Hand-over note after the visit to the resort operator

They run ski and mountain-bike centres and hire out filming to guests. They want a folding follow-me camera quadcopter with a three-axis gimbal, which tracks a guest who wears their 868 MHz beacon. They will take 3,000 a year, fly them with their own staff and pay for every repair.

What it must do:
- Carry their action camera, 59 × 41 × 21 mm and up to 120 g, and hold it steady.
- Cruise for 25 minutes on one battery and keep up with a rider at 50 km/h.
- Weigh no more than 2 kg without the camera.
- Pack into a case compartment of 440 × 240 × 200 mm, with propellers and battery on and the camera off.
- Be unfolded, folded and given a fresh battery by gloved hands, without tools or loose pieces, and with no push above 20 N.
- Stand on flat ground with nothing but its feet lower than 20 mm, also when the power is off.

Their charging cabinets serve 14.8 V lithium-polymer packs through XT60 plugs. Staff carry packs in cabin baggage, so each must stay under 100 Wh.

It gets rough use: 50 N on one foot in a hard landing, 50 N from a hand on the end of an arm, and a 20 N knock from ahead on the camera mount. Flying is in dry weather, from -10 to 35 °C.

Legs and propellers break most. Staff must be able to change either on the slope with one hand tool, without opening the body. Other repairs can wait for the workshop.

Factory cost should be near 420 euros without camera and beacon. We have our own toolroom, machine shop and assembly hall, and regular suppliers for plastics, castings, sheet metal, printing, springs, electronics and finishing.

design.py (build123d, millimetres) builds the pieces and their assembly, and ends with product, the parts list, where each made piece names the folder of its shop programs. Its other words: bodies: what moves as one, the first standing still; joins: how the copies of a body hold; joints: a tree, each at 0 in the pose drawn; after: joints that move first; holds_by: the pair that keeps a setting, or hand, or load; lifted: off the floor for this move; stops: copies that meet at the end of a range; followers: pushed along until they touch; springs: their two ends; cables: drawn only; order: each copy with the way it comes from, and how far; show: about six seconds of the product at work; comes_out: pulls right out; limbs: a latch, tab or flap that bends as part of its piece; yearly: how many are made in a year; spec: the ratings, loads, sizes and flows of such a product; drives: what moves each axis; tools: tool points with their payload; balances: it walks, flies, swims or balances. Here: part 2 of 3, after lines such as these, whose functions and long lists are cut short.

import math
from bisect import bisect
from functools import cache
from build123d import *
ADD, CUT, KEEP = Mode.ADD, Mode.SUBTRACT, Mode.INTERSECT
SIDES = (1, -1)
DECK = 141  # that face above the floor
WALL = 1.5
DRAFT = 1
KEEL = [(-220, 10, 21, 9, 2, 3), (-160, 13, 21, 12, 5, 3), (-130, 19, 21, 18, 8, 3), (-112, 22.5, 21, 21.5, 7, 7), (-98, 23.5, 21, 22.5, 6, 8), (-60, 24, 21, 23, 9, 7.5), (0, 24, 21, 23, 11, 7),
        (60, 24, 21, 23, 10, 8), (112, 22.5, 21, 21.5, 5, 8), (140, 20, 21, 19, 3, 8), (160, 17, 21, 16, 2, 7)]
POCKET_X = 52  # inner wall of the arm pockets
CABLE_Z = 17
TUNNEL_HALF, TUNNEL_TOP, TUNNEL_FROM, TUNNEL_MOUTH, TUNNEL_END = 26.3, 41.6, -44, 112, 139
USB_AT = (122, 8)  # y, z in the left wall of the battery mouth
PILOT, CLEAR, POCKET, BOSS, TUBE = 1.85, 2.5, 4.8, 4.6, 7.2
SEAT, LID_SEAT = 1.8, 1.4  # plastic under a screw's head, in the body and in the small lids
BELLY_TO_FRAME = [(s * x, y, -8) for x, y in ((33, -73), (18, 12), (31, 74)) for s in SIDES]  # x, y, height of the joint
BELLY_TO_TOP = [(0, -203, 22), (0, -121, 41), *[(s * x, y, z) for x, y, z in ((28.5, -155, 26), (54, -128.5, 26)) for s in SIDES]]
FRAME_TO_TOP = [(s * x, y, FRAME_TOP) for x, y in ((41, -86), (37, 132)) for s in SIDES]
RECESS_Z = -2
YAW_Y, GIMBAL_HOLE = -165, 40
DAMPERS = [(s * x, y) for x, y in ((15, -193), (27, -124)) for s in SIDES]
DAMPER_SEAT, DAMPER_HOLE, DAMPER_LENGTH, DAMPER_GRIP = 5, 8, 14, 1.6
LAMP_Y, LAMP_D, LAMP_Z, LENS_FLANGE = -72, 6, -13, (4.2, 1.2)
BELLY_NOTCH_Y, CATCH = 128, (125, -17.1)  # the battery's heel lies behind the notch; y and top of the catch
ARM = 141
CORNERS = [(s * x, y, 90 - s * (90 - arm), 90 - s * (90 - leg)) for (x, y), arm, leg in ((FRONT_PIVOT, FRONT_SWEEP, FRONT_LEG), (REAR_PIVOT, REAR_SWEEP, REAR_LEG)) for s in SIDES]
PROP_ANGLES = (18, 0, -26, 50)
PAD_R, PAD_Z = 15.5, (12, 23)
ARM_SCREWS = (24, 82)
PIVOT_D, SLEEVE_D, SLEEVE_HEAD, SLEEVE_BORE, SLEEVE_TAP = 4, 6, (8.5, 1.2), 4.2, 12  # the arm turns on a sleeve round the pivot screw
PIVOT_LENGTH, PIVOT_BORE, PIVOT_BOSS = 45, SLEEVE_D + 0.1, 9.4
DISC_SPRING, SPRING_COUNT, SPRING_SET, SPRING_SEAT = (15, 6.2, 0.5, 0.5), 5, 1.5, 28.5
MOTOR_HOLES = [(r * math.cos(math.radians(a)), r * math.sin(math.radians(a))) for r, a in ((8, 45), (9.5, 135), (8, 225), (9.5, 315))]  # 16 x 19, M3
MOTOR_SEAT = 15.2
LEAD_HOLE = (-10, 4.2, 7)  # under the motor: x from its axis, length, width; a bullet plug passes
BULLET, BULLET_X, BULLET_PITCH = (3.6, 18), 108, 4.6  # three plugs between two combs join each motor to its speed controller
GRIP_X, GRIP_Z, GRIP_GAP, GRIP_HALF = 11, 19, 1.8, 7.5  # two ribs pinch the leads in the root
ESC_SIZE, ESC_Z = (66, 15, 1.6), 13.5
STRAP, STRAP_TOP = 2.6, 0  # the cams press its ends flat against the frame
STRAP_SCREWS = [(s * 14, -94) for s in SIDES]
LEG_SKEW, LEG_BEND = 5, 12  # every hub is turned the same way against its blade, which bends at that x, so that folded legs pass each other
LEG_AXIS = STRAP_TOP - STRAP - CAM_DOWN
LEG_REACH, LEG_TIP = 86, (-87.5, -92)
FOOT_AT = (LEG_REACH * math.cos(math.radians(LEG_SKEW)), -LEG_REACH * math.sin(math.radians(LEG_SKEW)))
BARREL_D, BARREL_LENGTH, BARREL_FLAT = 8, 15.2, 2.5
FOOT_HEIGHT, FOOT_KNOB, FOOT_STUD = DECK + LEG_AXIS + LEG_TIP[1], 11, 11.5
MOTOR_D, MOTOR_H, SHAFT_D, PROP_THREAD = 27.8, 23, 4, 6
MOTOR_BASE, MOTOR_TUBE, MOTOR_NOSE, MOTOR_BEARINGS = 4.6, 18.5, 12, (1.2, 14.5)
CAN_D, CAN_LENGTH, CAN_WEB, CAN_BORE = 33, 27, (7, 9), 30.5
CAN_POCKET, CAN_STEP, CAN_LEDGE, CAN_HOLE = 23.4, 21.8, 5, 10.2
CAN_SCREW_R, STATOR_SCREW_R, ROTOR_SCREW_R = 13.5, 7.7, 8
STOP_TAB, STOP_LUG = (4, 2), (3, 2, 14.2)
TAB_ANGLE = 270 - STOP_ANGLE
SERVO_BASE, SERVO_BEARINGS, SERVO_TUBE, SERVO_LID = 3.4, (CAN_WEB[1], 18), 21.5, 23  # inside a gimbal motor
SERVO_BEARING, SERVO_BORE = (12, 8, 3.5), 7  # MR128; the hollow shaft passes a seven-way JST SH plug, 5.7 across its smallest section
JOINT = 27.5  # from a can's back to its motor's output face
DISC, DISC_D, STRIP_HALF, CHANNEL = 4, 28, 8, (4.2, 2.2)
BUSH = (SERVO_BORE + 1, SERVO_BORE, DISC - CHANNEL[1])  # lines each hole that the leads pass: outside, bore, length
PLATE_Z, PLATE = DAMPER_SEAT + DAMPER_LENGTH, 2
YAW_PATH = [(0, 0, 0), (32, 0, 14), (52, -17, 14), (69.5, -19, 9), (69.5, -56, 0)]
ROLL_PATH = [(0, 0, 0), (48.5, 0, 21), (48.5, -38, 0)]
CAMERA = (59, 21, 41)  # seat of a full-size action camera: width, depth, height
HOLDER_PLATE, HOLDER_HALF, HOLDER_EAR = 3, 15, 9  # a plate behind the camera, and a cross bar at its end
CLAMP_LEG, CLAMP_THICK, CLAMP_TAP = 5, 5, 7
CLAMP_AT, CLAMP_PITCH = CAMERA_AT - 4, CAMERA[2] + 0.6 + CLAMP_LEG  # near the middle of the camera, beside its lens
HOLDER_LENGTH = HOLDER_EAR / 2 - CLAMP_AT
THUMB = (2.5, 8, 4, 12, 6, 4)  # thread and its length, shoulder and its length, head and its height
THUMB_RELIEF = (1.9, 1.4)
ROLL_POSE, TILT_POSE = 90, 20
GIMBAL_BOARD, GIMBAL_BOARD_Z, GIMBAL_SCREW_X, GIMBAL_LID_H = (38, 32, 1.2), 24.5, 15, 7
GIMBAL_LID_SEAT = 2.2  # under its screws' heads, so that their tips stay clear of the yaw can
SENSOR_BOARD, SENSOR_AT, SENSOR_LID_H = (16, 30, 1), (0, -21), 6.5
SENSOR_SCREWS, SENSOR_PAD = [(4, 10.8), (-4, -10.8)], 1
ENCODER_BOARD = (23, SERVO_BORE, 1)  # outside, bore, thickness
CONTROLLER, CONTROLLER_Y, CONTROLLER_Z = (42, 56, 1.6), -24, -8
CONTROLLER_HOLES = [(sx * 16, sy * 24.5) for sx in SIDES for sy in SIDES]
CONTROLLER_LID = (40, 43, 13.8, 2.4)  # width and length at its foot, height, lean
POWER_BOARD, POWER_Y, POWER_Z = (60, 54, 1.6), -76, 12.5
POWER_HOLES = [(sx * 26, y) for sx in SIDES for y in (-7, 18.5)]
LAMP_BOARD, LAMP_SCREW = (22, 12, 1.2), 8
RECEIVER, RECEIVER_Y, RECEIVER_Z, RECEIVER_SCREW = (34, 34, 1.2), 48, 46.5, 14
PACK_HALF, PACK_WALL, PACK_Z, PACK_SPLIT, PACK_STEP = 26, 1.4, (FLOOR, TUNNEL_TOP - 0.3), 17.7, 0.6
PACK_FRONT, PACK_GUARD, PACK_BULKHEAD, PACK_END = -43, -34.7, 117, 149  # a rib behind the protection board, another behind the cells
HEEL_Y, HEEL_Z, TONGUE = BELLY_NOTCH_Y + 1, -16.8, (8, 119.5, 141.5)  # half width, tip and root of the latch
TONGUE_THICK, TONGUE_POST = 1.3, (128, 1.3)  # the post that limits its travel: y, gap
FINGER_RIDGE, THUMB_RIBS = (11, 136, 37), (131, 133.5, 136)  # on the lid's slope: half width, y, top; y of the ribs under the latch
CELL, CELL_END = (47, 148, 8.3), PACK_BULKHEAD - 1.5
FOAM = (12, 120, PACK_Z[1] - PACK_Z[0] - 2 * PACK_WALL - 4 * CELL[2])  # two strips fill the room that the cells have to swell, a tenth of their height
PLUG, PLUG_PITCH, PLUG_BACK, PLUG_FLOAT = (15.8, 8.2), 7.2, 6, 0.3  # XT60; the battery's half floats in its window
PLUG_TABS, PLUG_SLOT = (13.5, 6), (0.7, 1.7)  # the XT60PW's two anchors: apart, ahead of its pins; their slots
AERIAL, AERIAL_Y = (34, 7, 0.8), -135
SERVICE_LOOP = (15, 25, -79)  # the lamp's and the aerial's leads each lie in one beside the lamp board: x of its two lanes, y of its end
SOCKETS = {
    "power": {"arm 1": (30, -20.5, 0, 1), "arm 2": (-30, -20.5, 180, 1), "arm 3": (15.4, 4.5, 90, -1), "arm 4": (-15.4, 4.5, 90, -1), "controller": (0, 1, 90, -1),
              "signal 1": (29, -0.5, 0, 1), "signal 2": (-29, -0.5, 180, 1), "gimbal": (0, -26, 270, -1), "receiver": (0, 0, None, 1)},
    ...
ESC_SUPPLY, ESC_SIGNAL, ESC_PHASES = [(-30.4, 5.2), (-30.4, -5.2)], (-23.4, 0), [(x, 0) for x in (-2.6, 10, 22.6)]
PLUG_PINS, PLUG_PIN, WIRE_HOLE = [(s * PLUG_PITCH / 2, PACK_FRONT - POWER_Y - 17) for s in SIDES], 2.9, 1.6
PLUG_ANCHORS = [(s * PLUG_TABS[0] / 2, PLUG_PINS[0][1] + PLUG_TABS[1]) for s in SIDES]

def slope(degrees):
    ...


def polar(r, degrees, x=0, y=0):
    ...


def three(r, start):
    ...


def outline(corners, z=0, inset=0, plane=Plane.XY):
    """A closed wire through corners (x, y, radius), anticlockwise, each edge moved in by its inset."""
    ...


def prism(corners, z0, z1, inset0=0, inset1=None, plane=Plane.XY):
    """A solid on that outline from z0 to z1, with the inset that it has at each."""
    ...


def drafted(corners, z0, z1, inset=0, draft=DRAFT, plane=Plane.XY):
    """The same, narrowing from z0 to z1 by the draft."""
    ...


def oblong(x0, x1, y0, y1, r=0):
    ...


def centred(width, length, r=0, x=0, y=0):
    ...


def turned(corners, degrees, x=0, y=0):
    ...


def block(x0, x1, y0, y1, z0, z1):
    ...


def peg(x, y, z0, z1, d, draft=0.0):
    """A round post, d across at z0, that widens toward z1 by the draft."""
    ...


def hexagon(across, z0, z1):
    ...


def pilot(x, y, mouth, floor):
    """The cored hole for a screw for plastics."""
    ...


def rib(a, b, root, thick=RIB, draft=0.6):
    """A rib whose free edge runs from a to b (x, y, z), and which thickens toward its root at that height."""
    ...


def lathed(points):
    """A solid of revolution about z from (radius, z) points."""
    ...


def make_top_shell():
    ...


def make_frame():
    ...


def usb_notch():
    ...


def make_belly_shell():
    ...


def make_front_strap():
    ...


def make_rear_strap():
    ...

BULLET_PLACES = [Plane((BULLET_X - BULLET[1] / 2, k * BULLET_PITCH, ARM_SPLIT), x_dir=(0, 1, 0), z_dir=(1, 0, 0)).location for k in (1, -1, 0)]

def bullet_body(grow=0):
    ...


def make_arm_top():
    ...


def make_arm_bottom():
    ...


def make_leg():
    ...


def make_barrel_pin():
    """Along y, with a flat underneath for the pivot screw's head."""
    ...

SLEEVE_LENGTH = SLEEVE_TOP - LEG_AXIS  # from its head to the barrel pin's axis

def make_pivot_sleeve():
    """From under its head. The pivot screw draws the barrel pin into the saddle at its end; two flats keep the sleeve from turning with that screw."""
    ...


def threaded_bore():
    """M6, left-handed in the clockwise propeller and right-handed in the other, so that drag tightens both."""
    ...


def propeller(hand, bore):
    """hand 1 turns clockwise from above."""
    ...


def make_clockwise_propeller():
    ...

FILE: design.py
def make_anticlockwise_propeller():
    return propeller(-1, threaded_bore())


# ================================================================ gimbal
def make_damper_plate():
    """About the yaw axis, on its underside: four arms and a tray for the controller."""
    width, length, _ = GIMBAL_BOARD
    tray = centred(width + 3.4, length + 3.4, 4)
    with BuildPart() as plate:
        with BuildSketch():
            for x, y in DAMPERS:
                root = Vector(x / 2.2, math.copysign(10, y - YAW_Y))
                SlotCenterPoint((root + Vector(x, y - YAW_Y)) / 2, (x, y - YAW_Y), 15)
            with Locations(*[(x, y - YAW_Y) for x, y in DAMPERS]):
                Circle(DAMPER_HOLE / 2, mode=CUT)
        extrude(amount=DAMPER_GRIP)
        add(drafted(tray, 0, GIMBAL_BOARD_Z - PLATE_Z))
        add(drafted(tray, 7, PLATE, 1.3), mode=CUT)
        for s in SIDES:
            add(peg(s * GIMBAL_SCREW_X, 0, GIMBAL_BOARD_Z - PLATE_Z, 1, BOSS, DRAFT))
            add(pilot(s * GIMBAL_SCREW_X, 0, 6, -1), mode=CUT)
        add([peg(x, y, -1, 3, 2.3) for x, y in three(CAN_SCREW_R, 270)] + [peg(0, 0, -1, 3, 12)], mode=CUT)
    return plate.part


def lid_body(size, height, wall=0, lean=DRAFT):
    return drafted(centred(*size, 3.5), -bool(wall), height - wall, wall, lean)


def boxed_lid(size, height, screws, board_top, seat=LID_SEAT, wall=1.2):
    """A cover whose two sunk screws also clamp the board under it."""
    with BuildPart() as lid:
        add(lid_body(size, height))
        fillet(lid.edges().group_by(Axis.Z)[-1], 1)
        add(lid_body(size, height, wall), mode=CUT)
        for x, y in screws:
            add(peg(x, y, board_top, height - 0.5, TUBE - 0.4, DRAFT))
            add([peg(x, y, board_top + seat, height + 1, POCKET - 0.2, DRAFT), peg(x, y, -1, height, CLEAR)], mode=CUT)
    return lid.part


GIMBAL_LID = ([v + 3.2 for v in GIMBAL_BOARD[:2]], GIMBAL_LID_H, [(s * GIMBAL_SCREW_X, 0) for s in SIDES], GIMBAL_BOARD[2])
SENSOR_LID = ([v + 3.2 for v in SENSOR_BOARD[:2]], SENSOR_LID_H, SENSOR_SCREWS, SENSOR_BOARD[2] + SENSOR_PAD)


def lead_door():
    return drafted(centred(9, 6, 0, 0, GIMBAL_BOARD[1] / 2 + 1), -1, 4.6, draft=3)


def make_gimbal_lid():
    with BuildPart() as lid:
        add(boxed_lid(*GIMBAL_LID, GIMBAL_LID_SEAT))
        add(lead_door(), mode=CUT)
    return lid.part


def make_sensor_lid():
    return boxed_lid(*SENSOR_LID)


def countersunk(x, y, z, way):
    """Seat for an ISO 10642 M2 screw whose head lies at z and whose shank points that way."""
    return Pos(x, y, z) * lathed([(0, -way), (2.3, -way), (2.3, 0), (1.1, way * 1.2), (1.1, way * 4.5), (0, way * 4.5)])


def make_motor_can():
    """From its back: a pocket for the encoder, a web that carries the stator, a skirt over the motor with the tab of the end stop."""
    r = CAN_D / 2
    with BuildPart() as can:
        with BuildSketch(Plane.XZ):
            Polygon((CAN_POCKET / 2 + 0.3, 0), (r - 0.4, 0), (r, 0.4), (r, CAN_LENGTH), (CAN_BORE / 2, CAN_LENGTH),
                    (CAN_BORE / 2, CAN_WEB[1]), (CAN_HOLE / 2, CAN_WEB[1]), (CAN_HOLE / 2, CAN_WEB[0]), (CAN_STEP / 2, CAN_WEB[0]), (CAN_STEP / 2, CAN_LEDGE),
                    (CAN_POCKET / 2, CAN_LEDGE), (CAN_POCKET / 2, 0.3), align=None)
        revolve(axis=Axis.Z)
        rim = CAN_LENGTH - STOP_TAB[1]
        add(peg(0, 0, rim, CAN_LENGTH + 1, CAN_D + 2) - prism(turned(oblong(0, CAN_D, -STOP_TAB[0] / 2, STOP_TAB[0] / 2), TAB_ANGLE), rim - 1, CAN_LENGTH + 2), mode=CUT)
        for x, y in three(STATOR_SCREW_R, 90):
            add(countersunk(x, y, CAN_WEB[0], 1), mode=CUT)
        add(peg(0, -STATOR_SCREW_R, CAN_WEB[0] - 1, CAN_WEB[1] + 1, 3), mode=CUT)  # for the motor's wires
        for x, y in three(CAN_SCREW_R, 270):
            add(Pos(x, y) * lathed([(0, -1), (1, -1), (1, 5), (0.8, 5), (0.8, 6.5), (0, 7)]), mode=CUT)  # M2
    return can.part


SLANT = Plane((0, 0, 0), x_dir=(1, 0, 0), z_dir=(0, 1, 1))  # the dies of the three elbows open square to this


def inside_elbow(path, depth, past=0):
    """All that lies inside an elbow, from that depth under its outer face."""
    (end_y, end_z, _), count = path[-1], len(path)
    corners = [(-past, end_z - past, 0), (end_y, end_z - past, 0), *path[-2:0:-1], (-past, 0, 0)]
    return prism(corners, -40, 40, [0] + [depth] * (count - 1) + [0], plane=Plane.YZ)


def tapered(x0, x1, draft=1.5, ends=(-100, 100)):
    return drafted(oblong(x0, x1, *ends), -45, 50, -45 * slope(draft), draft, SLANT)


def cable_channel(path, depth):
    return inside_elbow(path, depth, 8) & tapered(-CHANNEL[0] / 2, CHANNEL[0] / 2, DRAFT, (0, (path[-1][0] - path[-1][1]) / math.sqrt(2)))


def can_seat(path):
    """Where the next can stands on an arm: its z points along the motor, its y back along the arm."""
    return Plane((0, path[-1][0] - DISC, path[-1][1]), x_dir=(1, 0, 0), z_dir=(0, -1, 0))


def stop_lug(x, y, length):
    """It stands on an elbow's outer face from that y, and leans the way in which the die opens."""
    width, height, _ = STOP_LUG
    lean = lambda z: oblong(x - width / 2, x + width / 2, y + 1.06 * z, y + length + 0.94 * z)
    return Solid.make_loft([outline(lean(z), z) for z in (-0.5, height)], ruled=True)


def arm_casting(path):
    with BuildPart() as arm:
        add((inside_elbow(path, 0) - inside_elbow(path, DISC, 1)) & tapered(-STRIP_HALF - 1, STRIP_HALF + 1))
        add([peg(0, 0, 0, -DISC, DISC_D), can_seat(path) * peg(0, 0, 0, -DISC, CAN_D), stop_lug(0, STOP_LUG[2], 3)])
        add(cable_channel(path, DISC - CHANNEL[1]), mode=CUT)
    return arm.part


def add_rotor_holes():
    add([countersunk(x, y, -DISC, 1) for x, y in three(ROTOR_SCREW_R, 270)] + [peg(0, 0, 1, -DISC - 1, BUSH[0])], mode=CUT)


def gimbal_arm(path):
    with BuildPart() as arm:
        add(arm_casting(path))
        add_rotor_holes()
        add([can_seat(path) * countersunk(x, y, -DISC, 1) for x, y in three(CAN_SCREW_R, 270)], mode=CUT)
    return arm.part


def make_yaw_arm():
    return gimbal_arm(YAW_PATH)


def make_roll_arm():
    return gimbal_arm(ROLL_PATH)


HOLDER_BACK = CAMERA[1] / 2 + HOLDER_PLATE
HOLDER_FACE = Plane((0, HOLDER_BACK, 0), x_dir=(-1, 0, 0), z_dir=(0, 1, 0))  # the plate's back; its y is the holder's z
THUMB_HOLES = [(s * CLAMP_PITCH / 2, CLAMP_AT) for s in SIDES]
SENSOR_HOLES = [(SENSOR_AT[0] + x, SENSOR_AT[1] + y) for x, y in SENSOR_SCREWS]
SENSOR_LEAD = (SENSOR_AT[0], SENSOR_AT[1] + 4.5)
HOLDER_LUG = (13.2, 8.2)


def holder_channel(depth):
    return block(-5, 5, -8, HOLDER_BACK - depth, -50, -depth) & tapered(-1.8, 1.8, DRAFT, (0, (HOLDER_BACK - SENSOR_LEAD[1]) / math.sqrt(2)))


def holder_casting():
    front = CAMERA[1] / 2
    with BuildPart() as holder:
        elbow = [(0, 0, 0), (0, -DISC, 0), (front, -DISC, 0.8), (front, -HOLDER_LENGTH, 0), (HOLDER_BACK, -HOLDER_LENGTH, 0), (HOLDER_BACK, 0, 2)]
        add(prism(elbow, -30, 30, plane=Plane.YZ) & tapered(-HOLDER_HALF, HOLDER_HALF))
        add(block(-30, 30, front, HOLDER_BACK, -HOLDER_LENGTH, HOLDER_EAR - HOLDER_LENGTH) & tapered(-CLAMP_PITCH / 2 - 2.8, CLAMP_PITCH / 2 + 2.8))
        add([peg(0, 0, 0, -DISC, DISC_D), stop_lug(*HOLDER_LUG, 3)])
        add([HOLDER_FACE * peg(x, y, SENSOR_PAD, 0, 4.4, 50) for x, y in SENSOR_HOLES])
        add(holder_channel(1.4), mode=CUT)
    return holder.part


def make_camera_holder():
    """An elbow like the arms: a disc for the tilt rotor and a plate behind the camera."""
    with BuildPart() as holder:
        add(holder_casting())
        add_rotor_holes()
        holes = [(*p, THUMB[0] + 0.2) for p in THUMB_HOLES] + [(*p, 2) for p in SENSOR_HOLES] + [(*SENSOR_LEAD, BUSH[0])]
        add([HOLDER_FACE * peg(x, y, 2, -HOLDER_PLATE - 0.5, d) for x, y, d in holes], mode=CUT)
    return holder.part


def clamp_outline():
    inner, outer, reach = (CLAMP_PITCH - CLAMP_LEG) / 2, (CLAMP_PITCH + CLAMP_LEG) / 2, CAMERA[1] - 0.5
    return [(outer, 0, 0), (outer, reach + 3, 3), (-outer, reach + 3, 3), (-outer, 0, 0), (-inner, 0, 0), (-inner, reach, 1), (inner, reach, 1), (inner, 0, 0)]


def make_clamp_bar():
    """Its legs are half a millimetre shorter than the camera is deep."""
    with BuildPart() as bar:
        add(prism(clamp_outline(), 0, CLAMP_THICK))
        for s in SIDES:
            mouth = Plane((s * CLAMP_PITCH / 2, 0, CLAMP_THICK / 2), z_dir=(0, 1, 0))
            add(mouth * lathed([(0, -1), (THUMB[0] / 2, -1), (THUMB[0] / 2, CLAMP_TAP), (1.02, CLAMP_TAP), (1.02, CLAMP_TAP + 2), (0, CLAMP_TAP + 2.6)]), mode=CUT)  # M2.5
    return bar.part


def thumb_profile():
    thread, length, shoulder, stand, head, height = THUMB
    top, (neck, wide) = stand + height, THUMB_RELIEF
    return [(0, -length), (thread / 2 - 0.3, -length), (thread / 2, 0.3 - length), (thread / 2, -wide), (neck / 2, -wide), (neck / 2, 0),
            (shoulder / 2, 0), (shoulder / 2, stand), (head / 2 - 0.4, stand), (head / 2, stand + 0.4), (head / 2, top - 0.4), (head / 2 - 0.4, top), (0, top)]


def make_thumb_screw():
    with BuildPart() as screw:
        with BuildSketch(Plane.XZ):
            Polygon(*thumb_profile(), align=None)
        revolve(axis=Axis.Z)
    return screw.part


# ================================================================ covers and boards
def controller_dome(wall=0):
    width, length, height, lean = CONTROLLER_LID
    return drafted(centred(width, length, 6), -bool(wall), height - wall, wall, math.degrees(math.atan(lean / height)))


def make_controller_lid():
    with BuildPart() as lid:
        add(controller_dome())
        fillet(lid.edges().group_by(Axis.Z)[-1], 0.8)
        add(prism(centred(*CONTROLLER[:2], 3), 0, LID_SEAT))
        add(controller_dome(LID_SEAT), mode=CUT)
        add([peg(x, y, -1, 2, CLEAR) for x, y in CONTROLLER_HOLES], mode=CUT)
    return lid.part


def make_lamp_lens():
    with BuildPart() as lens:
        with BuildSketch(Plane.XZ):
            Polygon((0, -2), (LAMP_D / 2 - 0.3, -2), (LAMP_D / 2, -1.7), (LAMP_D / 2, 0), (LENS_FLANGE[0], 0), LENS_FLANGE, (1.9, LENS_FLANGE[1]), (1.8, -0.6), (0, -0.6), align=None)
        revolve(axis=Axis.Z)
    return lens.part


def board(size, holes):
    with BuildPart() as plate:
        with BuildSketch():
            RectangleRounded(size[0], size[1], BOARD_CORNER)
            for x, y, d in holes:
                with Locations((x, y)):
                    Circle(d / 2, mode=CUT)
        extrude(amount=size[2])
    return plate.part


BOARD_HOLE, BOARD_CORNER = 2.4, 2
ESC_MIDDLE = sum(ARM_SCREWS) / 2
BOARD_HOLES = {
    "controller": [(*p, BOARD_HOLE) for p in CONTROLLER_HOLES],
    "power": [(*p, BOARD_HOLE) for p in POWER_HOLES],
    "speed": [(x - ESC_MIDDLE, 0, BOARD_HOLE) for x in ARM_SCREWS],
    "gimbal": [(s * GIMBAL_SCREW_X, 0, BOARD_HOLE) for s in SIDES] + [(0, 0, SERVO_BORE)],
    "sensor": [(*p, BOARD_HOLE) for p in SENSOR_SCREWS],
    "lamp": [(s * LAMP_SCREW, 0, BOARD_HOLE) for s in SIDES],
}


def make_flight_controller():
    return board(CONTROLLER, BOARD_HOLES["controller"])


def make_power_board():
    with BuildPart() as plate:
        add(board(POWER_BOARD, BOARD_HOLES["power"] + [(*p, PLUG_PIN) for p in PLUG_PINS]))
        with BuildSketch(), Locations(*PLUG_ANCHORS):
            SlotOverall(*PLUG_SLOT[::-1], rotation=90)
        extrude(amount=POWER_BOARD[2], mode=CUT)
    return plate.part


def make_speed_controller():
    return board(ESC_SIZE, BOARD_HOLES["speed"] + [(*p, WIRE_HOLE) for p in ESC_SUPPLY + ESC_PHASES])


def make_gimbal_controller():
    return board(GIMBAL_BOARD, BOARD_HOLES["gimbal"])


def make_sensor_board():
    return board(SENSOR_BOARD, BOARD_HOLES["sensor"])


def make_lamp_board():
    return board(LAMP_BOARD, BOARD_HOLES["lamp"])


def make_encoder_board():
    with BuildPart() as plate:
        with BuildSketch():
            Circle(ENCODER_BOARD[0] / 2)
            Circle(ENCODER_BOARD[1] / 2, mode=CUT)
        extrude(amount=ENCODER_BOARD[2])
    return plate.part


# ================================================================ battery, in the body's coordinates
PLUG_Z = POWER_Z + POWER_BOARD[2] + PLUG[1] / 2


def pack_plan(y0=PACK_FRONT, y1=PACK_END):
    return oblong(-PACK_HALF, PACK_HALF, y0, y1, 5)


def pack_body(way, wall=0):
    """The lid's (way 1) or the tray's (way -1) outside, less a wall. The lid's tail slopes; the tray's has a heel that fills the belly's notch."""
    z0, z1 = PACK_SPLIT - way * bool(wall), (PACK_Z[1] if way > 0 else HEEL_Z) - way * wall
    body = drafted(pack_plan(), z0, z1, wall, 0.7)
    if way > 0:
        return body & prism([(-60, 0, 0), (170, 0, 0), (125, 45, 0), (-60, 45, 0)], -40, 40, wall, plane=Plane.YZ)
    body &= prism([(-60, -30, 0), (PACK_END - 7, -30, 0), (PACK_END + 1.8, 30, 0), (-60, 30, 0)], -40, 40, wall, plane=Plane.YZ)
    return body - drafted(oblong(-40, 40, -60, HEEL_Y + 0.3), -20, PACK_Z[0] + wall, -wall)


def socket_window():
    return prism(centred(*(size - 2.4 + 2 * PLUG_FLOAT for size in PLUG), 0, 0, PLUG_Z), -PACK_FRONT - 4, -PACK_FRONT + 1, plane=Plane.XZ)


def latch_window():
    return drafted(oblong(-TONGUE[0] - 2, TONGUE[0] + 2, TONGUE[1] - 1.2, HEEL_Y + 4), PACK_Z[0] + 2, HEEL_Z + TONGUE_THICK)


def make_battery_tray():
    half, tip, root = TONGUE
    with BuildPart() as tray:
        add(pack_body(-1))
        add(drafted(pack_plan(), PACK_SPLIT - 1, PACK_SPLIT + PACK_STEP, PACK_WALL / 2 - 0.07, 0.7))  # a tongue locates the lid for welding
        add([pack_body(-1, PACK_WALL), latch_window(), socket_window()], mode=CUT)
        add(rib((-PACK_HALF + 1, PACK_BULKHEAD, PACK_SPLIT - 1), (PACK_HALF - 1, PACK_BULKHEAD, PACK_SPLIT - 1), PACK_Z[0] + 0.5, 1.3))
        add(rib((-PACK_HALF + 1, PACK_GUARD, 6.6), (PACK_HALF - 1, PACK_GUARD, 6.6), PACK_Z[0] + 0.5, 1.3))
        # the latch: a tongue in the heel's floor, pressed up by the thumb
        add([block(s * half, s * (half + 1.2), HEEL_Y - 1, root, HEEL_Z - 1, HEEL_Z + 2) for s in SIDES], mode=CUT)
        top = HEEL_Z + TONGUE_THICK
        add(block(-half - 0.5, half + 0.5, HEEL_Y - 1, root, top, top + 1), mode=CUT)
        barb = [(tip, top), (tip, HEEL_Z + 0.3), (CATCH[0] - 1.5, HEEL_Z - 1.3), (CATCH[0] - 0.4, HEEL_Z - 1.3), (CATCH[0] - 0.4, HEEL_Z), (HEEL_Y + 2, HEEL_Z), (HEEL_Y + 2, top)]
        add(prism([(*p, 0) for p in barb], -half, half, plane=Plane.YZ))
        add([drafted(centred(2 * half - 2, 1.8, 0, 0, y), HEEL_Z + 0.2, HEEL_Z - 0.6, draft=25) for y in THUMB_RIBS])
    return tray.part


def make_battery_lid():
    with BuildPart() as lid:
        add(pack_body(1))
        half, y, top = FINGER_RIDGE  # a finger hooks it through the notch in the tail
        add(drafted(oblong(-half, half, y, y + 2.4), top - 7, top, draft=2))
        add([pack_body(1, PACK_WALL), socket_window(), drafted(pack_plan(), PACK_SPLIT - 1, PACK_SPLIT + PACK_STEP, PACK_WALL / 2 - 0.1, 0.7)], mode=CUT)
        add(rib((-PACK_HALF + 1, PACK_BULKHEAD, PACK_SPLIT + 1), (PACK_HALF - 1, PACK_BULKHEAD, PACK_SPLIT + 1), PACK_Z[1] - 0.5))
        add(rib((-PACK_HALF + 1, PACK_GUARD, 31.6), (PACK_HALF - 1, PACK_GUARD, 31.6), PACK_Z[1] - 0.5))
        y, z = TONGUE_POST[0], HEEL_Z + TONGUE_THICK + TONGUE_POST[1]
        add([rib((-3.5, y, z), (3.5, y, z), PACK_Z[1] - 0.5, 1.2, 0.5), rib((0, y - 6, z + 1), (0, y, z), PACK_Z[1] - 0.5, 1.2, 0.5)])
    return lid.part


# ================================================================ bought parts
def cross(z, size):
    return [block(-size / 2, size / 2, -0.25, 0.25, z - 0.8, z + 1), block(-0.25, 0.25, -size / 2, size / 2, z - 0.8, z + 1)]


def tapping_screw(length):
    with BuildPart() as screw:
        add(lathed([(0, -length), (0.2, -length), (1.1, 1.8 - length), (1.1, 0), (2.1, 0), (2.1, 1.1), (1.4, 1.8), (0, 1.8)]))
        add(cross(1.8, 2.2), mode=CUT)
    return screw.part


def pan_screw(length):
    with BuildPart() as screw:
        add(lathed([(0, -length), (0.75, -length), (1, 0.25 - length), (1, 0), (2, 0), (2, 0.7), (1.2, 1.6), (0, 1.6)]))
        add(cross(1.6, 2), mode=CUT)
    return screw.part


def countersunk_screw(length):
    with BuildPart() as screw:
        add(lathed([(0, -length), (0.8, -length), (1, 0.2 - length), (1, -1.24), (2.24, 0), (0, 0)]))
        add(hexagon(1.3, -0.9, 1), mode=CUT)
    return screw.part


def cap_screw(d, length, head, key):
    with BuildPart() as screw:
        add(lathed([(0, -length), (0.38 * d, -length), (d / 2, 0.12 * d - length), (d / 2, 0), (head / 2, 0), (head / 2, 0.9 * d), (0.45 * head, d), (0, d)]))
        add(hexagon(key, 0.45 * d, d + 1), mode=CUT)
    return screw.part


def lock_nut(d, across, metal, height):
    with BuildPart() as nut:
        add(hexagon(across, 0, metal))
        add(lathed([(0, 0), (across / 2, 0), (across * 0.58, 0.45), (across * 0.58, metal - 0.45), (across / 2, metal), (0, metal)]), mode=KEEP)
        add(lathed([(0, metal), (0.47 * across, metal), (0.4 * across, height), (0, height)]))
        add(peg(0, 0, -1, height + 1, d), mode=CUT)
    return nut.part


def make_foot():
    """An M5 thumbscrew for action cameras, on its shoulder, with the stud upward."""
    knob = FOOT_KNOB - FOOT_HEIGHT
    with BuildPart() as foot:
        with BuildSketch(Plane.XY.offset(-FOOT_HEIGHT)) as star:
            Circle(10.5)
            with PolarLocations(16, 5):
                Circle(8, mode=CUT)
            fillet(star.vertices(), 1.5)
        extrude(amount=FOOT_KNOB)
        fillet(foot.edges().filter_by(Plane.XY), 1.2)
        add(lathed([(0, knob), (7, knob), (5.4, knob + 3), (4.6, knob + 9), (4.2, 0), (2.5, 0), (2.5, FOOT_STUD - 0.5), (2.1, FOOT_STUD), (0, FOOT_STUD)]))
    return foot.part


def ring(outer, inner, z0, z1):
    return lathed([(inner / 2, z0), (outer / 2, z0), (outer / 2, z1), (inner / 2, z1)])


def wound_stator(bore, outer, z0, z1):
    """Twelve teeth, each in its coil."""
    with BuildPart() as stator:
        add(ring(bore + 2.4, bore, z0, z1))
        for k in range(12):
            add(prism(turned(oblong(bore / 2 + 1, outer / 2 - 1, -1.4, 1.4), 30 * k), z0 - 1.2, z1 + 1.2))
            add(prism(turned(oblong(outer / 2 - 1.2, outer / 2 - 0.25, -2.2, 2.2), 30 * k), z0, z1))
    return stator.part


def magnet_ring(outer, z0, z1):
    """Fourteen magnets in a steel ring."""
    with BuildPart() as magnets:
        add(ring(outer, outer - 1.4, z0, z1))
        add([prism(turned(oblong(11.25, outer / 2 - 0.55, -1.9, 1.9), 360 / 14 * k), z0, z1) for k in range(14)])
    return magnets.part


def make_disc_springs():
    """The stack as it is pressed with the leg down; it stands on the rim of its lowest disc."""
    outer, bore, thick, cone = DISC_SPRING
    cone -= SPRING_SET / SPRING_COUNT
    with BuildPart() as stack:
        for k in range(SPRING_COUNT):
            rim, eye = (k * (thick + cone) + cone * (k % 2 == side) for side in (1, 0))
            add(lathed([(outer / 2, rim), (outer / 2, rim + thick), (outer / 2 - 0.2, rim + thick), (bore / 2 + 0.2, eye + thick), (bore / 2, eye + thick), (bore / 2, eye), (bore / 2 + 0.2, eye), (outer / 2 - 0.2, rim)]))
    return stack.part


def make_bullet_plug():
    """Plug and socket, pushed together, in their sleeves."""
    with BuildPart() as plug:
        add(bullet_body())
    return plug.part


def make_motor_base():
    with BuildPart() as base:
        add(lathed([(4.5, 0), (MOTOR_D / 2 - 0.6, 0), (MOTOR_D / 2, 0.6), (MOTOR_D / 2, MOTOR_BASE), (5.5, MOTOR_BASE), (5.5, MOTOR_TUBE), (4.5, MOTOR_TUBE),
                    (4.5, MOTOR_BEARINGS[1]), (3.8, MOTOR_BEARINGS[1]), (3.8, MOTOR_BEARINGS[0] + 4), (4.5, MOTOR_BEARINGS[0] + 4)]))
        add([peg(x, y, -1, 6, 3) for x, y in MOTOR_HOLES], mode=CUT)
        add([prism(turned(centred(*LEAD_HOLE[1:], 1.2, LEAD_HOLE[0]), 90 * k), -1, 6) for k in range(4)], mode=CUT)
    return base.part


def make_motor_stator():
    return wound_stator(11, 22.2, 7, 18)


def make_motor_bearing():
    return ring(9, SHAFT_D + 0.04, 0, 4)


def make_motor_magnets():
    return magnet_ring(MOTOR_D - 1.2, 6.5, 18.5)


def make_motor_bell():
    """Bell, shaft, clip and threaded nose."""
    r, shaft, nose = MOTOR_D / 2, SHAFT_D / 2, PROP_THREAD / 2
    with BuildPart() as bell:
        add(lathed([(0, 0.1), (shaft, 0.1), (shaft, 0.5), (3.2, 0.5), (3.2, 1.1), (shaft, 1.1), (shaft, MOTOR_TUBE + 0.1), (3, MOTOR_TUBE + 0.1), (4.5, 20.6), (r - 1.8, 20.2), (r - 0.6, 18.5), (r - 0.6, MOTOR_BASE + 0.5),
                    (r, MOTOR_BASE + 0.5), (r, 20.4), (r - 1.4, 21.8), (7, MOTOR_H - 0.5), (6.5, MOTOR_H), (nose, MOTOR_H),
                    (nose, MOTOR_H + MOTOR_NOSE - 0.5), (nose - 0.5, MOTOR_H + MOTOR_NOSE), (0, MOTOR_H + MOTOR_NOSE)]))
        add([prism(turned(centred(3.6, 6.4, 1.5, 9.4), 60 * k), 19.5, 24) for k in range(6)], mode=CUT)
        add([prism(turned(oblong(r - 3, r + 1, -4, 4), 60 * k + 30), 18.9, 20.1) for k in range(6)], mode=CUT)
    return bell.part


def make_gimbal_motor_base():
    """In the can's coordinates, like the other parts of this motor except its bearings."""
    z, seat, wide = CAN_WEB[1], SERVO_BEARING[0] / 2, SERVO_BEARING[2]
    with BuildPart() as base:
        add(lathed([(seat, z), (14, z), (14, z + SERVO_BASE), (seat + 1, z + SERVO_BASE), (seat + 1, SERVO_TUBE), (seat, SERVO_TUBE),
                    (seat, SERVO_BEARINGS[1]), (seat - 0.7, SERVO_BEARINGS[1]), (seat - 0.7, z + wide), (seat, z + wide)]))
        add([peg(x, y, z - 1, z + 4, 2) for x, y in three(STATOR_SCREW_R, 90)] + [peg(0, -STATOR_SCREW_R, z - 1, z + 4, 2.2)], mode=CUT)
    return base.part


def make_gimbal_motor_stator():
    return wound_stator(SERVO_BEARING[0] + 2, 22.2, 14, 21)


def make_gimbal_motor_bearing():
    return ring(SERVO_BEARING[0], SERVO_BEARING[1] + 0.04, 0, SERVO_BEARING[2])


def make_gimbal_motor_magnets():
    return magnet_ring(26.6, 13.5, 21.5)


def make_gimbal_motor_bell():
    """Bell and hollow shaft, with the encoder's ring magnet on its tail."""
    bore, shaft = SERVO_BORE / 2, SERVO_BEARING[1] / 2
    with BuildPart() as bell:
        add(lathed([(bore, 6.4), (shaft + 0.8, 6.4), (shaft + 0.8, CAN_WEB[1] - 0.1), (shaft, CAN_WEB[1] - 0.1), (shaft, SERVO_TUBE + 0.1), (shaft + 0.7, SERVO_TUBE + 0.1),
                    (shaft + 0.7, SERVO_LID), (13.3, SERVO_LID), (13.3, 13), (14, 13), (14, JOINT - 0.4), (13.6, JOINT), (bore, JOINT)]))
        add([peg(x, y, SERVO_LID - 0.5, JOINT + 1, 2) for x, y in three(ROTOR_SCREW_R, 270)], mode=CUT)
    return bell.part


def make_lead_bush():
    with BuildPart() as bush:
        add(ring(BUSH[0] - 0.05, BUSH[1], -BUSH[2], 0))
    return bush.part


def make_damper():
    """A hollow silicone ball with a groove at each end; it stands on z = 0."""
    neck, top = DAMPER_HOLE / 2, DAMPER_LENGTH
    with BuildPart() as damper:
        with BuildSketch(Plane.XZ):
            with BuildLine():
                Polyline((5, 0.8), (5, 0), (neck, 0), (neck, -DAMPER_GRIP), (5.2, -DAMPER_GRIP), (4, -DAMPER_GRIP - 1.5), (2, -DAMPER_GRIP - 1.5), (2, 1.5))
                ThreePointArc((2, 1.5), (6.4, top / 2), (2, top - 1.5))
                Polyline((2, top - 1.5), (2, top + DAMPER_GRIP + 1.5), (4, top + DAMPER_GRIP + 1.5), (6, top + DAMPER_GRIP), (neck, top + DAMPER_GRIP), (neck, top), (5, top), (5, top - 0.8))
                ThreePointArc((5, top - 0.8), (7.8, top / 2), (5, 0.8))
            make_face()
        revolve(axis=Axis.Z)
    return damper.part


def make_receiver():
    """Board, ceramic patch on top and screening can below; its top face is z = 0."""
    with BuildPart() as receiver:
        add([prism(centred(*RECEIVER[:2], 2), -RECEIVER[2], 0), prism(centred(21, 21, 2), 0, 4), block(-8, 8, -6, 6, -3.6, -RECEIVER[2])])
        add([peg(s * RECEIVER_SCREW, 0, -2, 1, BOARD_HOLE) for s in SIDES], mode=CUT)
    return receiver.part

def make_aerial():
    with BuildPart() as aerial:
        add(prism(centred(*AERIAL[:2], 1), 0, AERIAL[2]))
    return aerial.part


def make_usb_socket():
    """A mini USB B socket in a moulded housing, in the body's coordinates."""
    y, z = USB_AT
    with BuildPart() as socket:
        add(usb_notch() & block(TUNNEL_HALF + 0.5, TUNNEL_HALF + 10.9, y - 6, y + 6, 0, z + 3))
        add(block(TUNNEL_HALF, TUNNEL_HALF + 6.5, y - 3.45, y + 3.45, z - 2.1, z + 1), mode=CUT)
    return socket.part


def make_cell():
    with BuildPart() as cell:
        Box(*CELL, align=(Align.CENTER, Align.MAX, Align.MIN))
        fillet(cell.edges().filter_by(Axis.Y), 2.5)
    return cell.part


def make_foam_strip():
    with BuildPart() as strip:
        Box(*FOAM, align=(Align.CENTER, Align.CENTER, Align.MAX))
    return strip.part


def make_protection_board():
    """It stands across the battery's nose; the socket is soldered to its face, y = 0."""
    with BuildPart() as guard:
        add([block(-22, 22, 0, 1.6, -13.5, 15), *[block(x - 2.5, x + 2.5, -1, 0, z - 3, z + 3) for x in (-18, -12, 12, 18) for z in (-7, 8)]])
    return guard.part


def make_battery_socket():
    """From the battery's front face, y = 0."""
    half, high = PLUG[0] / 2 - 1.2, PLUG[1] / 2 - 1.2
    with BuildPart() as socket:
        add([block(-half, half, -7.5, PACK_WALL + 0.4, -high, high), block(-half - 1.2, half + 1.2, PACK_WALL + 0.4, PLUG_BACK, -high - 1.2, high + 1.2)])
        chamfer(socket.edges().group_by(Axis.Y)[0], 0.7)
        add([Solid.make_cylinder(1.8, 7.4, Plane((s * PLUG_PITCH / 2, -8, 0), z_dir=(0, 1, 0))) for s in SIDES], mode=CUT)
    return socket.part


def make_battery_plug():
    """Likewise; it lies on the power board."""
    half, high = PLUG[0] / 2, PLUG[1] / 2
    with BuildPart() as plug:
        add(block(-half, half, -20, -0.5, -high, high))
        add(block(-half + 1.1, half - 1.1, -7.8, 0, -high + 1.1, high - 1.1), mode=CUT)
        add([Solid.make_cylinder(1.75, 7, Plane((s * PLUG_PITCH / 2, -8, 0), z_dir=(0, 1, 0))) for s in SIDES])
        for (x, y), (anchor_x, anchor_y) in zip(PLUG_PINS, PLUG_ANCHORS):  # pins and anchors go through the board
            shift, foot = POWER_Y - PACK_FRONT, -high - POWER_BOARD[2] - 0.8
            add([peg(x, y + shift, 0.5 - high, foot, PLUG_PIN - 0.4), prism(centred(PLUG_SLOT[0] - 0.3, PLUG_SLOT[1] - 0.5, 0, anchor_x, anchor_y + shift), foot, 0.5 - high)])
    return plug.part


# ================================================================ where things stand
FLIP = Rot(0, 180, 0)
BODY = Pos(0, 0, DECK)
ARMS = [BODY * Pos(x, y) * Rot(0, 0, sweep) for x, y, sweep, _ in CORNERS]
MOTORS = [arm * Pos(ARM, 0, PAD_Z[1]) for arm in ARMS]
ROTORS = [BODY * Pos(*polar(ARM, sweep, x, y), PAD_Z[1]) * Rot(0, 0, angle) for (x, y, sweep, _), angle in zip(CORNERS, PROP_ANGLES)]
LEGS = [BODY * Pos(x, y, LEG_AXIS) * Rot(0, 0, leg + LEG_SKEW) for x, y, _, leg in CORNERS]
ESCS = [arm * Pos(ESC_MIDDLE, 0, ESC_Z) for arm in ARMS]
PLATE_AT = BODY * Pos(0, YAW_Y, PLATE_Z)
OUTPUT = Pos(0, 0, JOINT) * FLIP
YAW_CAN = PLATE_AT * FLIP
YAW_ARM = YAW_CAN * OUTPUT
ROLL_CAN = YAW_ARM * can_seat(YAW_PATH).location
ROLL_ARM = ROLL_CAN * Rot(0, 0, 90 + ROLL_POSE) * OUTPUT
TILT_CAN = ROLL_ARM * can_seat(ROLL_PATH).location
HOLDER = TILT_CAN * Rot(0, 0, -TILT_POSE) * OUTPUT
CANS, ELBOWS = [YAW_CAN, ROLL_CAN, TILT_CAN], [YAW_ARM, ROLL_ARM, HOLDER]
BELLS = [elbow * OUTPUT.inverse() for elbow in ELBOWS]
ENCODERS = [can * Pos(0, 0, CAN_LEDGE) * FLIP for can in CANS]
HOLDER_REAR = HOLDER * HOLDER_FACE.location
SENSOR = HOLDER_REAR * Pos(*SENSOR_AT, SENSOR_PAD)
CLAMP = HOLDER_REAR * Plane((0, CLAMP_AT - CLAMP_THICK / 2, -HOLDER_PLATE), x_dir=(1, 0, 0), z_dir=(0, 1, 0)).location
CONTROLLER_AT = BODY * Pos(0, CONTROLLER_Y, CONTROLLER_Z) * FLIP
POWER_AT = BODY * Pos(0, POWER_Y, POWER_Z)
GIMBAL_AT = BODY * Pos(0, YAW_Y, GIMBAL_BOARD_Z)
LAMP_AT = BODY * Pos(0, LAMP_Y, LAMP_Z + LAMP_BOARD[2]) * FLIP
RECEIVER_AT = BODY * Pos(0, RECEIVER_Y, RECEIVER_Z)
PACK_NOSE = BODY * Pos(0, PACK_FRONT, PLUG_Z)
LENS_Z = 1.1 * WALL - max(row[1] for row in KEEL) + 0.1

if __name__ == "__main__":
    arm_top, arm_bottom, leg, barrel, foot = make_arm_top(), make_arm_bottom(), make_leg(), make_barrel_pin(), make_foot()
    clockwise, anticlockwise, esc = make_clockwise_propeller(), make_anticlockwise_propeller(), make_speed_controller()
    motor = [make() for make in (make_motor_base, make_motor_stator, make_motor_bearing, make_motor_magnets, make_motor_bell)]
    servo = [make() for make in (make_gimbal_motor_base, make_gimbal_motor_stator, make_gimbal_motor_bearing, make_gimbal_motor_magnets, make_gimbal_motor_bell)]
    can, encoder, damper, thumb, cell = make_motor_can(), make_encoder_board(), make_damper(), make_thumb_screw(), make_cell()
    bush, sleeve, springs, bullet, foam = make_lead_bush(), make_pivot_sleeve(), make_disc_springs(), make_bullet_plug(), make_foam_strip()
    long_screw, short_screw, sunk_8, sunk_5, pan_6 = tapping_screw(8), tapping_screw(6.5), countersunk_screw(8), countersunk_screw(5), pan_screw(6)
    motor_screw, pivot_screw, foot_nut = cap_screw(3, 12, 5.5, 2.5), cap_screw(PIVOT_D, PIVOT_LENGTH, 7, 3), lock_nut(5, 8, 4.7, 6.2)
    assembly = Compound(children=[
        BODY * make_frame(),  # Frame-1
        BODY * make_top_shell(),  # Top shell-1
        BODY * make_belly_shell(),  # Belly shell-1
        BODY * make_front_strap(),  # Front strap-1
        BODY * make_rear_strap(),  # Rear strap-1
        *[BODY * Pos(x, y, z - SEAT) * FLIP * long_screw for x, y, z in FRAME_TO_TOP],  # Frame screw
        *[BODY * Pos(x, y, z - SEAT) * FLIP * long_screw for x, y, z in BELLY_TO_FRAME + BELLY_TO_TOP],  # Belly screw
        *[BODY * Pos(x, y, STRAP_TOP) * long_screw for x, y in STRAP_SCREWS],  # Strap screw
        *[at * arm_top for at in ARMS],  # Arm top
        *[at * arm_bottom for at in ARMS],  # Arm bottom
        *[at * esc for at in ESCS],  # Speed controller
        *[at * Pos(x, 0, ESC_Z - SEAT) * FLIP * long_screw for at in ARMS for x in ARM_SCREWS],  # Arm screw
        *[at * place * bullet for at in ARMS for place in BULLET_PLACES],  # Bullet plug
        *[at * motor[0] for at in MOTORS],  # Motor base
        *[at * motor[1] for at in MOTORS],  # Motor stator
        *[at * Pos(0, 0, z) * motor[2] for at in MOTORS for z in MOTOR_BEARINGS],  # Motor bearing
        *[at * motor[3] for at in ROTORS],  # Motor magnets
        *[at * motor[4] for at in ROTORS],  # Motor bell
        *[at * Pos(ARM + x, y, MOTOR_SEAT) * FLIP * motor_screw for at in ARMS for x, y in MOTOR_HOLES],  # Motor screw
        *[ROTORS[k] * Pos(0, 0, MOTOR_H) * clockwise for k in (1, 2)],  # Clockwise propeller
        *[ROTORS[k] * Pos(0, 0, MOTOR_H) * anticlockwise for k in (0, 3)],  # Anticlockwise propeller
        *[at * leg for at in LEGS],  # Leg
        *[at * barrel for at in LEGS],  # Barrel pin
        *[at * Pos(0, 0, -BARREL_FLAT) * FLIP * pivot_screw for at in LEGS],  # Pivot screw
        *[at * Pos(0, 0, SLEEVE_LENGTH) * sleeve for at in LEGS],  # Pivot sleeve
        *[BODY * Pos(x, y, SPRING_SEAT) * springs for x, y, _, _ in CORNERS],  # Disc springs
        *[at * Pos(*FOOT_AT, LEG_TIP[1]) * foot for at in LEGS],  # Foot
        *[at * Pos(*FOOT_AT, LEG_TIP[0]) * foot_nut for at in LEGS],  # Foot nut
        POWER_AT * make_power_board(),  # Power board-1
        *[POWER_AT * Pos(x, y, POWER_BOARD[2]) * short_screw for x, y in POWER_HOLES],  # Board screw
        PACK_NOSE * make_battery_plug(),  # Battery plug-1
        CONTROLLER_AT * make_flight_controller(),  # Flight controller-1
        CONTROLLER_AT * Pos(0, 0, CONTROLLER[2]) * make_controller_lid(),  # Controller lid-1
        *[CONTROLLER_AT * Pos(x, y, CONTROLLER[2] + LID_SEAT) * long_screw for x, y in CONTROLLER_HOLES],  # Lid screw
        RECEIVER_AT * make_receiver(),  # Satellite receiver-1
        *[RECEIVER_AT * Pos(s * RECEIVER_SCREW, 0, -RECEIVER[2]) * FLIP * short_screw for s in SIDES],  # Board screw
        BODY * Pos(0, AERIAL_Y, RECESS_Z + WALL) * make_aerial(),  # Aerial-1
        BODY * make_usb_socket(),  # USB socket-1
        LAMP_AT * make_lamp_board(),  # Lamp board-1
        *[LAMP_AT * Pos(s * LAMP_SCREW, 0) * FLIP * short_screw for s in SIDES],  # Board screw
        BODY * Pos(0, LAMP_Y, LENS_Z) * make_lamp_lens(),  # Lamp lens-1
        *[BODY * Pos(x, y, DAMPER_SEAT) * damper for x, y in DAMPERS],  # Damper
        PLATE_AT * make_damper_plate(),  # Damper plate-1
        GIMBAL_AT * make_gimbal_controller(),  # Gimbal controller-1
        GIMBAL_AT * make_gimbal_lid(),  # Gimbal lid-1
        *[GIMBAL_AT * Pos(s * GIMBAL_SCREW_X, 0, GIMBAL_BOARD[2] + GIMBAL_LID_SEAT) * long_screw for s in SIDES],  # Lid screw
        *[PLATE_AT * Pos(x, y, PLATE) * pan_6 for x, y in three(CAN_SCREW_R, 270)],  # Plate screw
        *[at * can for at in CANS],  # Motor can
        *[at * encoder for at in ENCODERS],  # Encoder board
        *[at * servo[0] for at in CANS],  # Gimbal motor base
        *[at * servo[1] for at in CANS],  # Gimbal motor stator
        *[at * Pos(0, 0, z) * servo[2] for at in CANS for z in SERVO_BEARINGS],  # Gimbal motor bearing
        *[at * servo[3] for at in BELLS],  # Gimbal motor magnets
        *[at * servo[4] for at in BELLS],  # Gimbal motor bell
        *[at * Pos(x, y, CAN_WEB[0]) * FLIP * sunk_5 for at in CANS for x, y in three(STATOR_SCREW_R, 90)],  # Stator screw
        *[at * Pos(x, y, -DISC) * FLIP * sunk_8 for at in ELBOWS for x, y in three(ROTOR_SCREW_R, 270)],  # Rotor screw
        *[at * Pos(x, y, -DISC) * FLIP * sunk_8 for at in CANS[1:] for x, y in three(CAN_SCREW_R, 270)],  # Can screw
        YAW_ARM * make_yaw_arm(),  # Yaw arm-1
        ROLL_ARM * make_roll_arm(),  # Roll arm-1
        HOLDER * make_camera_holder(),  # Camera holder-1
        *[at * bush for at in (*ELBOWS, HOLDER_REAR * Pos(*SENSOR_LEAD))],  # Lead bush
        CLAMP * make_clamp_bar(),  # Clamp bar-1
        *[HOLDER_REAR * Pos(x, y) * thumb for x, y in THUMB_HOLES],  # Thumb screw
        SENSOR * make_sensor_board(),  # Sensor board-1
        SENSOR * Pos(0, 0, -SENSOR_PAD) * make_sensor_lid(),  # Sensor lid-1
        *[SENSOR * Pos(x, y, SENSOR_BOARD[2] + LID_SEAT) * pan_6 for x, y in SENSOR_SCREWS],  # Sensor screw
        BODY * make_battery_tray(),  # Battery tray-1
        BODY * make_battery_lid(),  # Battery lid-1
        *[BODY * Pos(0, CELL_END, PACK_Z[0] + PACK_WALL + k * CELL[2]) * cell for k in range(4)],  # Cell
        *[BODY * Pos(s * FOAM[0], CELL_END - CELL[1] / 2, PACK_Z[1] - PACK_WALL) * foam for s in SIDES],  # Foam strip
        PACK_NOSE * make_battery_socket(),  # Battery socket-1
        PACK_NOSE * Pos(0, PLUG_BACK) * make_protection_board(),  # Protection board-1
    ])


# ================================================================ the product
FOUR, THREE = (1, 2, 3, 4), (1, 2, 3)
NAMES, FOLD_WAY = ("front left", "front right", "rear left", "rear right"), (1, -1, -1, 1)
AXES, GIMBAL_LINKS = ("yaw", "roll", "tilt"), ("frame", "yaw arm", "roll arm", "camera holder")


def spot(place, *point):
    return [round(v, 2) for v in (place * Pos(*point)).position]


def way(place, *direction):
    return [round(v, 5) for v in (place * Pos(*direction)).position - place.position]


def each(name, first, last=None):
    return [f"{name}-{k}" for k in range(first, (last or first) + 1)]


def share(name, k, count):
    """The copies of a piece that belong to corner or joint k, from 1."""
    return each(name, count * (k - 1) + 1, count * k)


def on(body, place, *points):
    """Corners of a cable's way on one body; a fourth figure is the radius of that bend."""
    return [(body, (place * Pos(*p[:3])).position, *p[3:]) for p in points]


def lead(d, colour, *stretches):
    """A cable of straights and round bends."""
    corners = [corner for stretch in stretches for corner in stretch]
    ways = [(b[1] - a[1]).normalized() for a, b in zip(corners, corners[1:])]
    through = [(*corners[0][:2], ways[0])]
    for (body, at, *radius), before, after in zip(corners[1:], ways, ways[1:]):
        run = (radius[0] if radius else 3.4 * d) * slope(before.get_angle(after) / 2)
        through += [(body, at - before * run, before), (body, at + after * run, after)]
    through.append((*corners[-1][:2], ways[-1]))
    return {"d": d, "finish": f"{colour} rubber", "through": [[body, [round(v, 2) for v in at], [round(v, 3) for v in heading]] for body, at, heading in through]}


def plugged(place, thickness, board_name, name, straight, across=0, height=1.5):
    """The mouth of a socket and a corner in front of it, in the assembly's coordinates."""
    x, y, facing, side = SOCKETS[board_name][name]
    x, y, z = *polar(across, facing + 90, x, y), thickness + height if side > 0 else -height
    return on("frame", place, (x, y, z), (*polar(straight, facing, x, y), z))


def at_power(name, straight, *more):
    return plugged(POWER_AT, POWER_BOARD[2], "power", name, straight, *more)


def at_controller(name, straight, *more):
    return plugged(CONTROLLER_AT, CONTROLLER[2], "controller", name, straight, *more)


def inside(*points):
    return on("frame", BODY, *points)


def arm_leads(k):
    """Three phases to the motor; supply and signal pass the pivot on the side to which the arm folds, so that folding slackens them."""
    body, at, w, (x, y, _, _) = f"{NAMES[k - 1]} arm", ARMS[k - 1], FOLD_WAY[k - 1], CORNERS[k - 1]
    s, top, hole, wall = math.copysign(1, x), ESC_Z + ESC_SIZE[2], ARM + LEAD_HOLE[0], math.copysign(POCKET_X, x)
    leads = []
    for (pad, _), (dx, dy), lane, plug, end in zip(ESC_PHASES, ((3, 4.2), (3, -3.4), (1.6, 3.6)), (6.6, -4.6, 4.2), BULLET_PLACES, (1.95, -1.95, 0)):
        pad += ESC_MIDDLE
        leads.append(lead(1.9, "black", on(body, at, (pad, 0, top), (pad + dx, dy, 19.6), (86, lane, 19.4)), on(body, at * plug, (0, 0, -5), (0, 0, 0))))
        leads.append(lead(1.9, "black", on(body, at * plug, (0, 0, BULLET[1])), on(body, at, (hole, end, 17.6), (hole, end, PAD_Z[1] + 5.7))))
    for (pad_x, pad_y), pole, colour in zip(ESC_SUPPLY, SIDES, ("red", "black")):
        near, pad_x = pad_y * w > 0, pad_x + ESC_MIDDLE
        root = on(body, at, (pad_x, pad_y, top), (pad_x - 4.5, pad_y * (1.1 if near else 0.55), GRIP_Z), (GRIP_X - 3, w * (6.4 if near else 2.5), GRIP_Z),
                  (0, w * (10 if near else 7.8), 17.6 if near else 15.8))
        lane = 2.3 * s * pole
        if k < 3:
            way_in = inside((wall + s * 2, y + lane, CABLE_Z), (wall - s * 7, y + 2.6, CABLE_Z - 0.6 + 1.3 * pole))
        else:
            turn, run = 34.2 - 0.75 * lane, 24 - 0.52 * lane
            way_in = inside((wall + s * 2, y + lane, CABLE_Z), (s * turn, y + lane, 14), (s * turn, 92, -2.4), (s * run, 78, -1.4), (s * run, -8, -1.4), (s * (run - 13), -42, -1.4), (s * (run - 13), -57, -1.4))
        leads.append(lead(2.2, colour, root, way_in, at_power(f"arm {k}", 4.5, -2.5 * pole * SOCKETS["power"][f"arm {k}"][3], 2.6)[::-1]))
    pad = ESC_SIGNAL[0] + ESC_MIDDLE
    root = on(body, at, (pad, 0, top), (pad - 1, w * 3.4, 21.6), (20, w * 3.3, 21.6), (GRIP_X + 3.5, w * 3.3, GRIP_Z), (GRIP_X - 3, w * 4.4, GRIP_Z), (0, w * 7.4, 19.8))
    if k < 3:
        way_in = inside((wall, y, CABLE_Z + 2.2), (s * 43, y + 1, 20.4), (s * 34.5, y + 10, 20.4)) + at_power(f"signal {k}", 5.5)[::-1]
    else:
        way_in = inside((wall, y, CABLE_Z + 2.2), (s * 38, y - 3, 19), (s * 37.6, 91, -4.6), (s * 8, 62, -4.6)) + at_controller(f"signal {k}", 9)[::-1]
    return leads + [lead(1.3, "white", root, way_in)]


def along_elbow(k, start, lane):
    """Down the hollow shaft and along the channel of the yaw (1) or roll (2) arm."""
    path, depth, points = (YAW_PATH, ROLL_PATH)[k - 1], DISC - 0.9, []
    for a, b, c in zip(path, path[1:], path[2:]):
        before, after = (Vector(q[0] - p[0], q[1] - p[1]).normalized() for p, q in ((a, b), (b, c)))
        turn = before.cross(after).Z
        corner = Vector(b[0], b[1]) + (before - after) * depth / turn
        points.append((lane, corner.X, corner.Y, b[2] + math.copysign(depth, turn)))
    return on(GIMBAL_LINKS[k], ELBOWS[k - 1], (*start, -depth), *points)


def into_can(k, x):
    return on(GIMBAL_LINKS[k - 1], CANS[k - 1], (x, 0, -0.9))


def to_encoder(k, lane):
    _, y, _, _ = SOCKETS["encoder"]["lead"]
    side, z = math.copysign(2, lane), CAN_LEDGE - ENCODER_BOARD[2] - 1.5
    return on(GIMBAL_LINKS[k - 1], CANS[k - 1], *([(lane, 7, -0.9), (side, -1, z)] if k > 1 else [(side + 0.4, 1.8, z)]), (side, y, z))


def from_gimbal_board(name, x, y):
    return plugged(GIMBAL_AT, GIMBAL_BOARD[2], "gimbal", name, 1)[:1] + on("frame", GIMBAL_AT, (x, y, GIMBAL_BOARD[2] + 1.5))


def lamp_lead(pin, colour):
    """One of three cores, long enough to be plugged while the belly is held off the frame."""
    inner, outer, end = SERVICE_LOOP
    start, finish = at_controller("lamp", 4.5 - pin, -pin), plugged(LAMP_AT, LAMP_BOARD[2], "lamp", "lead", 4.5 - pin, pin)[::-1]
    (_, out_y, high), (_, back_y, low) = (at - BODY.position for _, at in (start[-1], finish[0]))
    return lead(0.9, colour, start, inside((outer + pin, out_y, high), (outer + pin, end - pin, low), (inner - pin, end - pin, low), (inner - pin, back_y, low)), finish)


def aerial_lead():
    """Long enough to be plugged while the belly lies beside the frame."""
    inner, outer, end = SERVICE_LOOP
    loop = [(-6.5, -56, -4.5), (2 - outer, -56, -6), (2 - outer, -35, -6), (-outer, -35, -14), (-outer, end, -12), (-inner, end, -9), (-inner, -63, -7), (-7.2, -63, -4)]
    return lead(1.1, "grey", on("frame", CONTROLLER_AT, (*AERIAL_SOCKET, -1.8)), inside((-6.5, -42, -2.6), *loop, (-7.2, -70, 4), (-6, -111, 4.5), (-8, -123, 2), (-8, AERIAL_Y, 0.9)))


CORES = ("red", "black", "white", "yellow")
AERIAL_SOCKET, RECEIVER_SOCKET = SOCKETS["controller"]["aerial"][:2], SOCKETS["power"]["receiver"][:2]
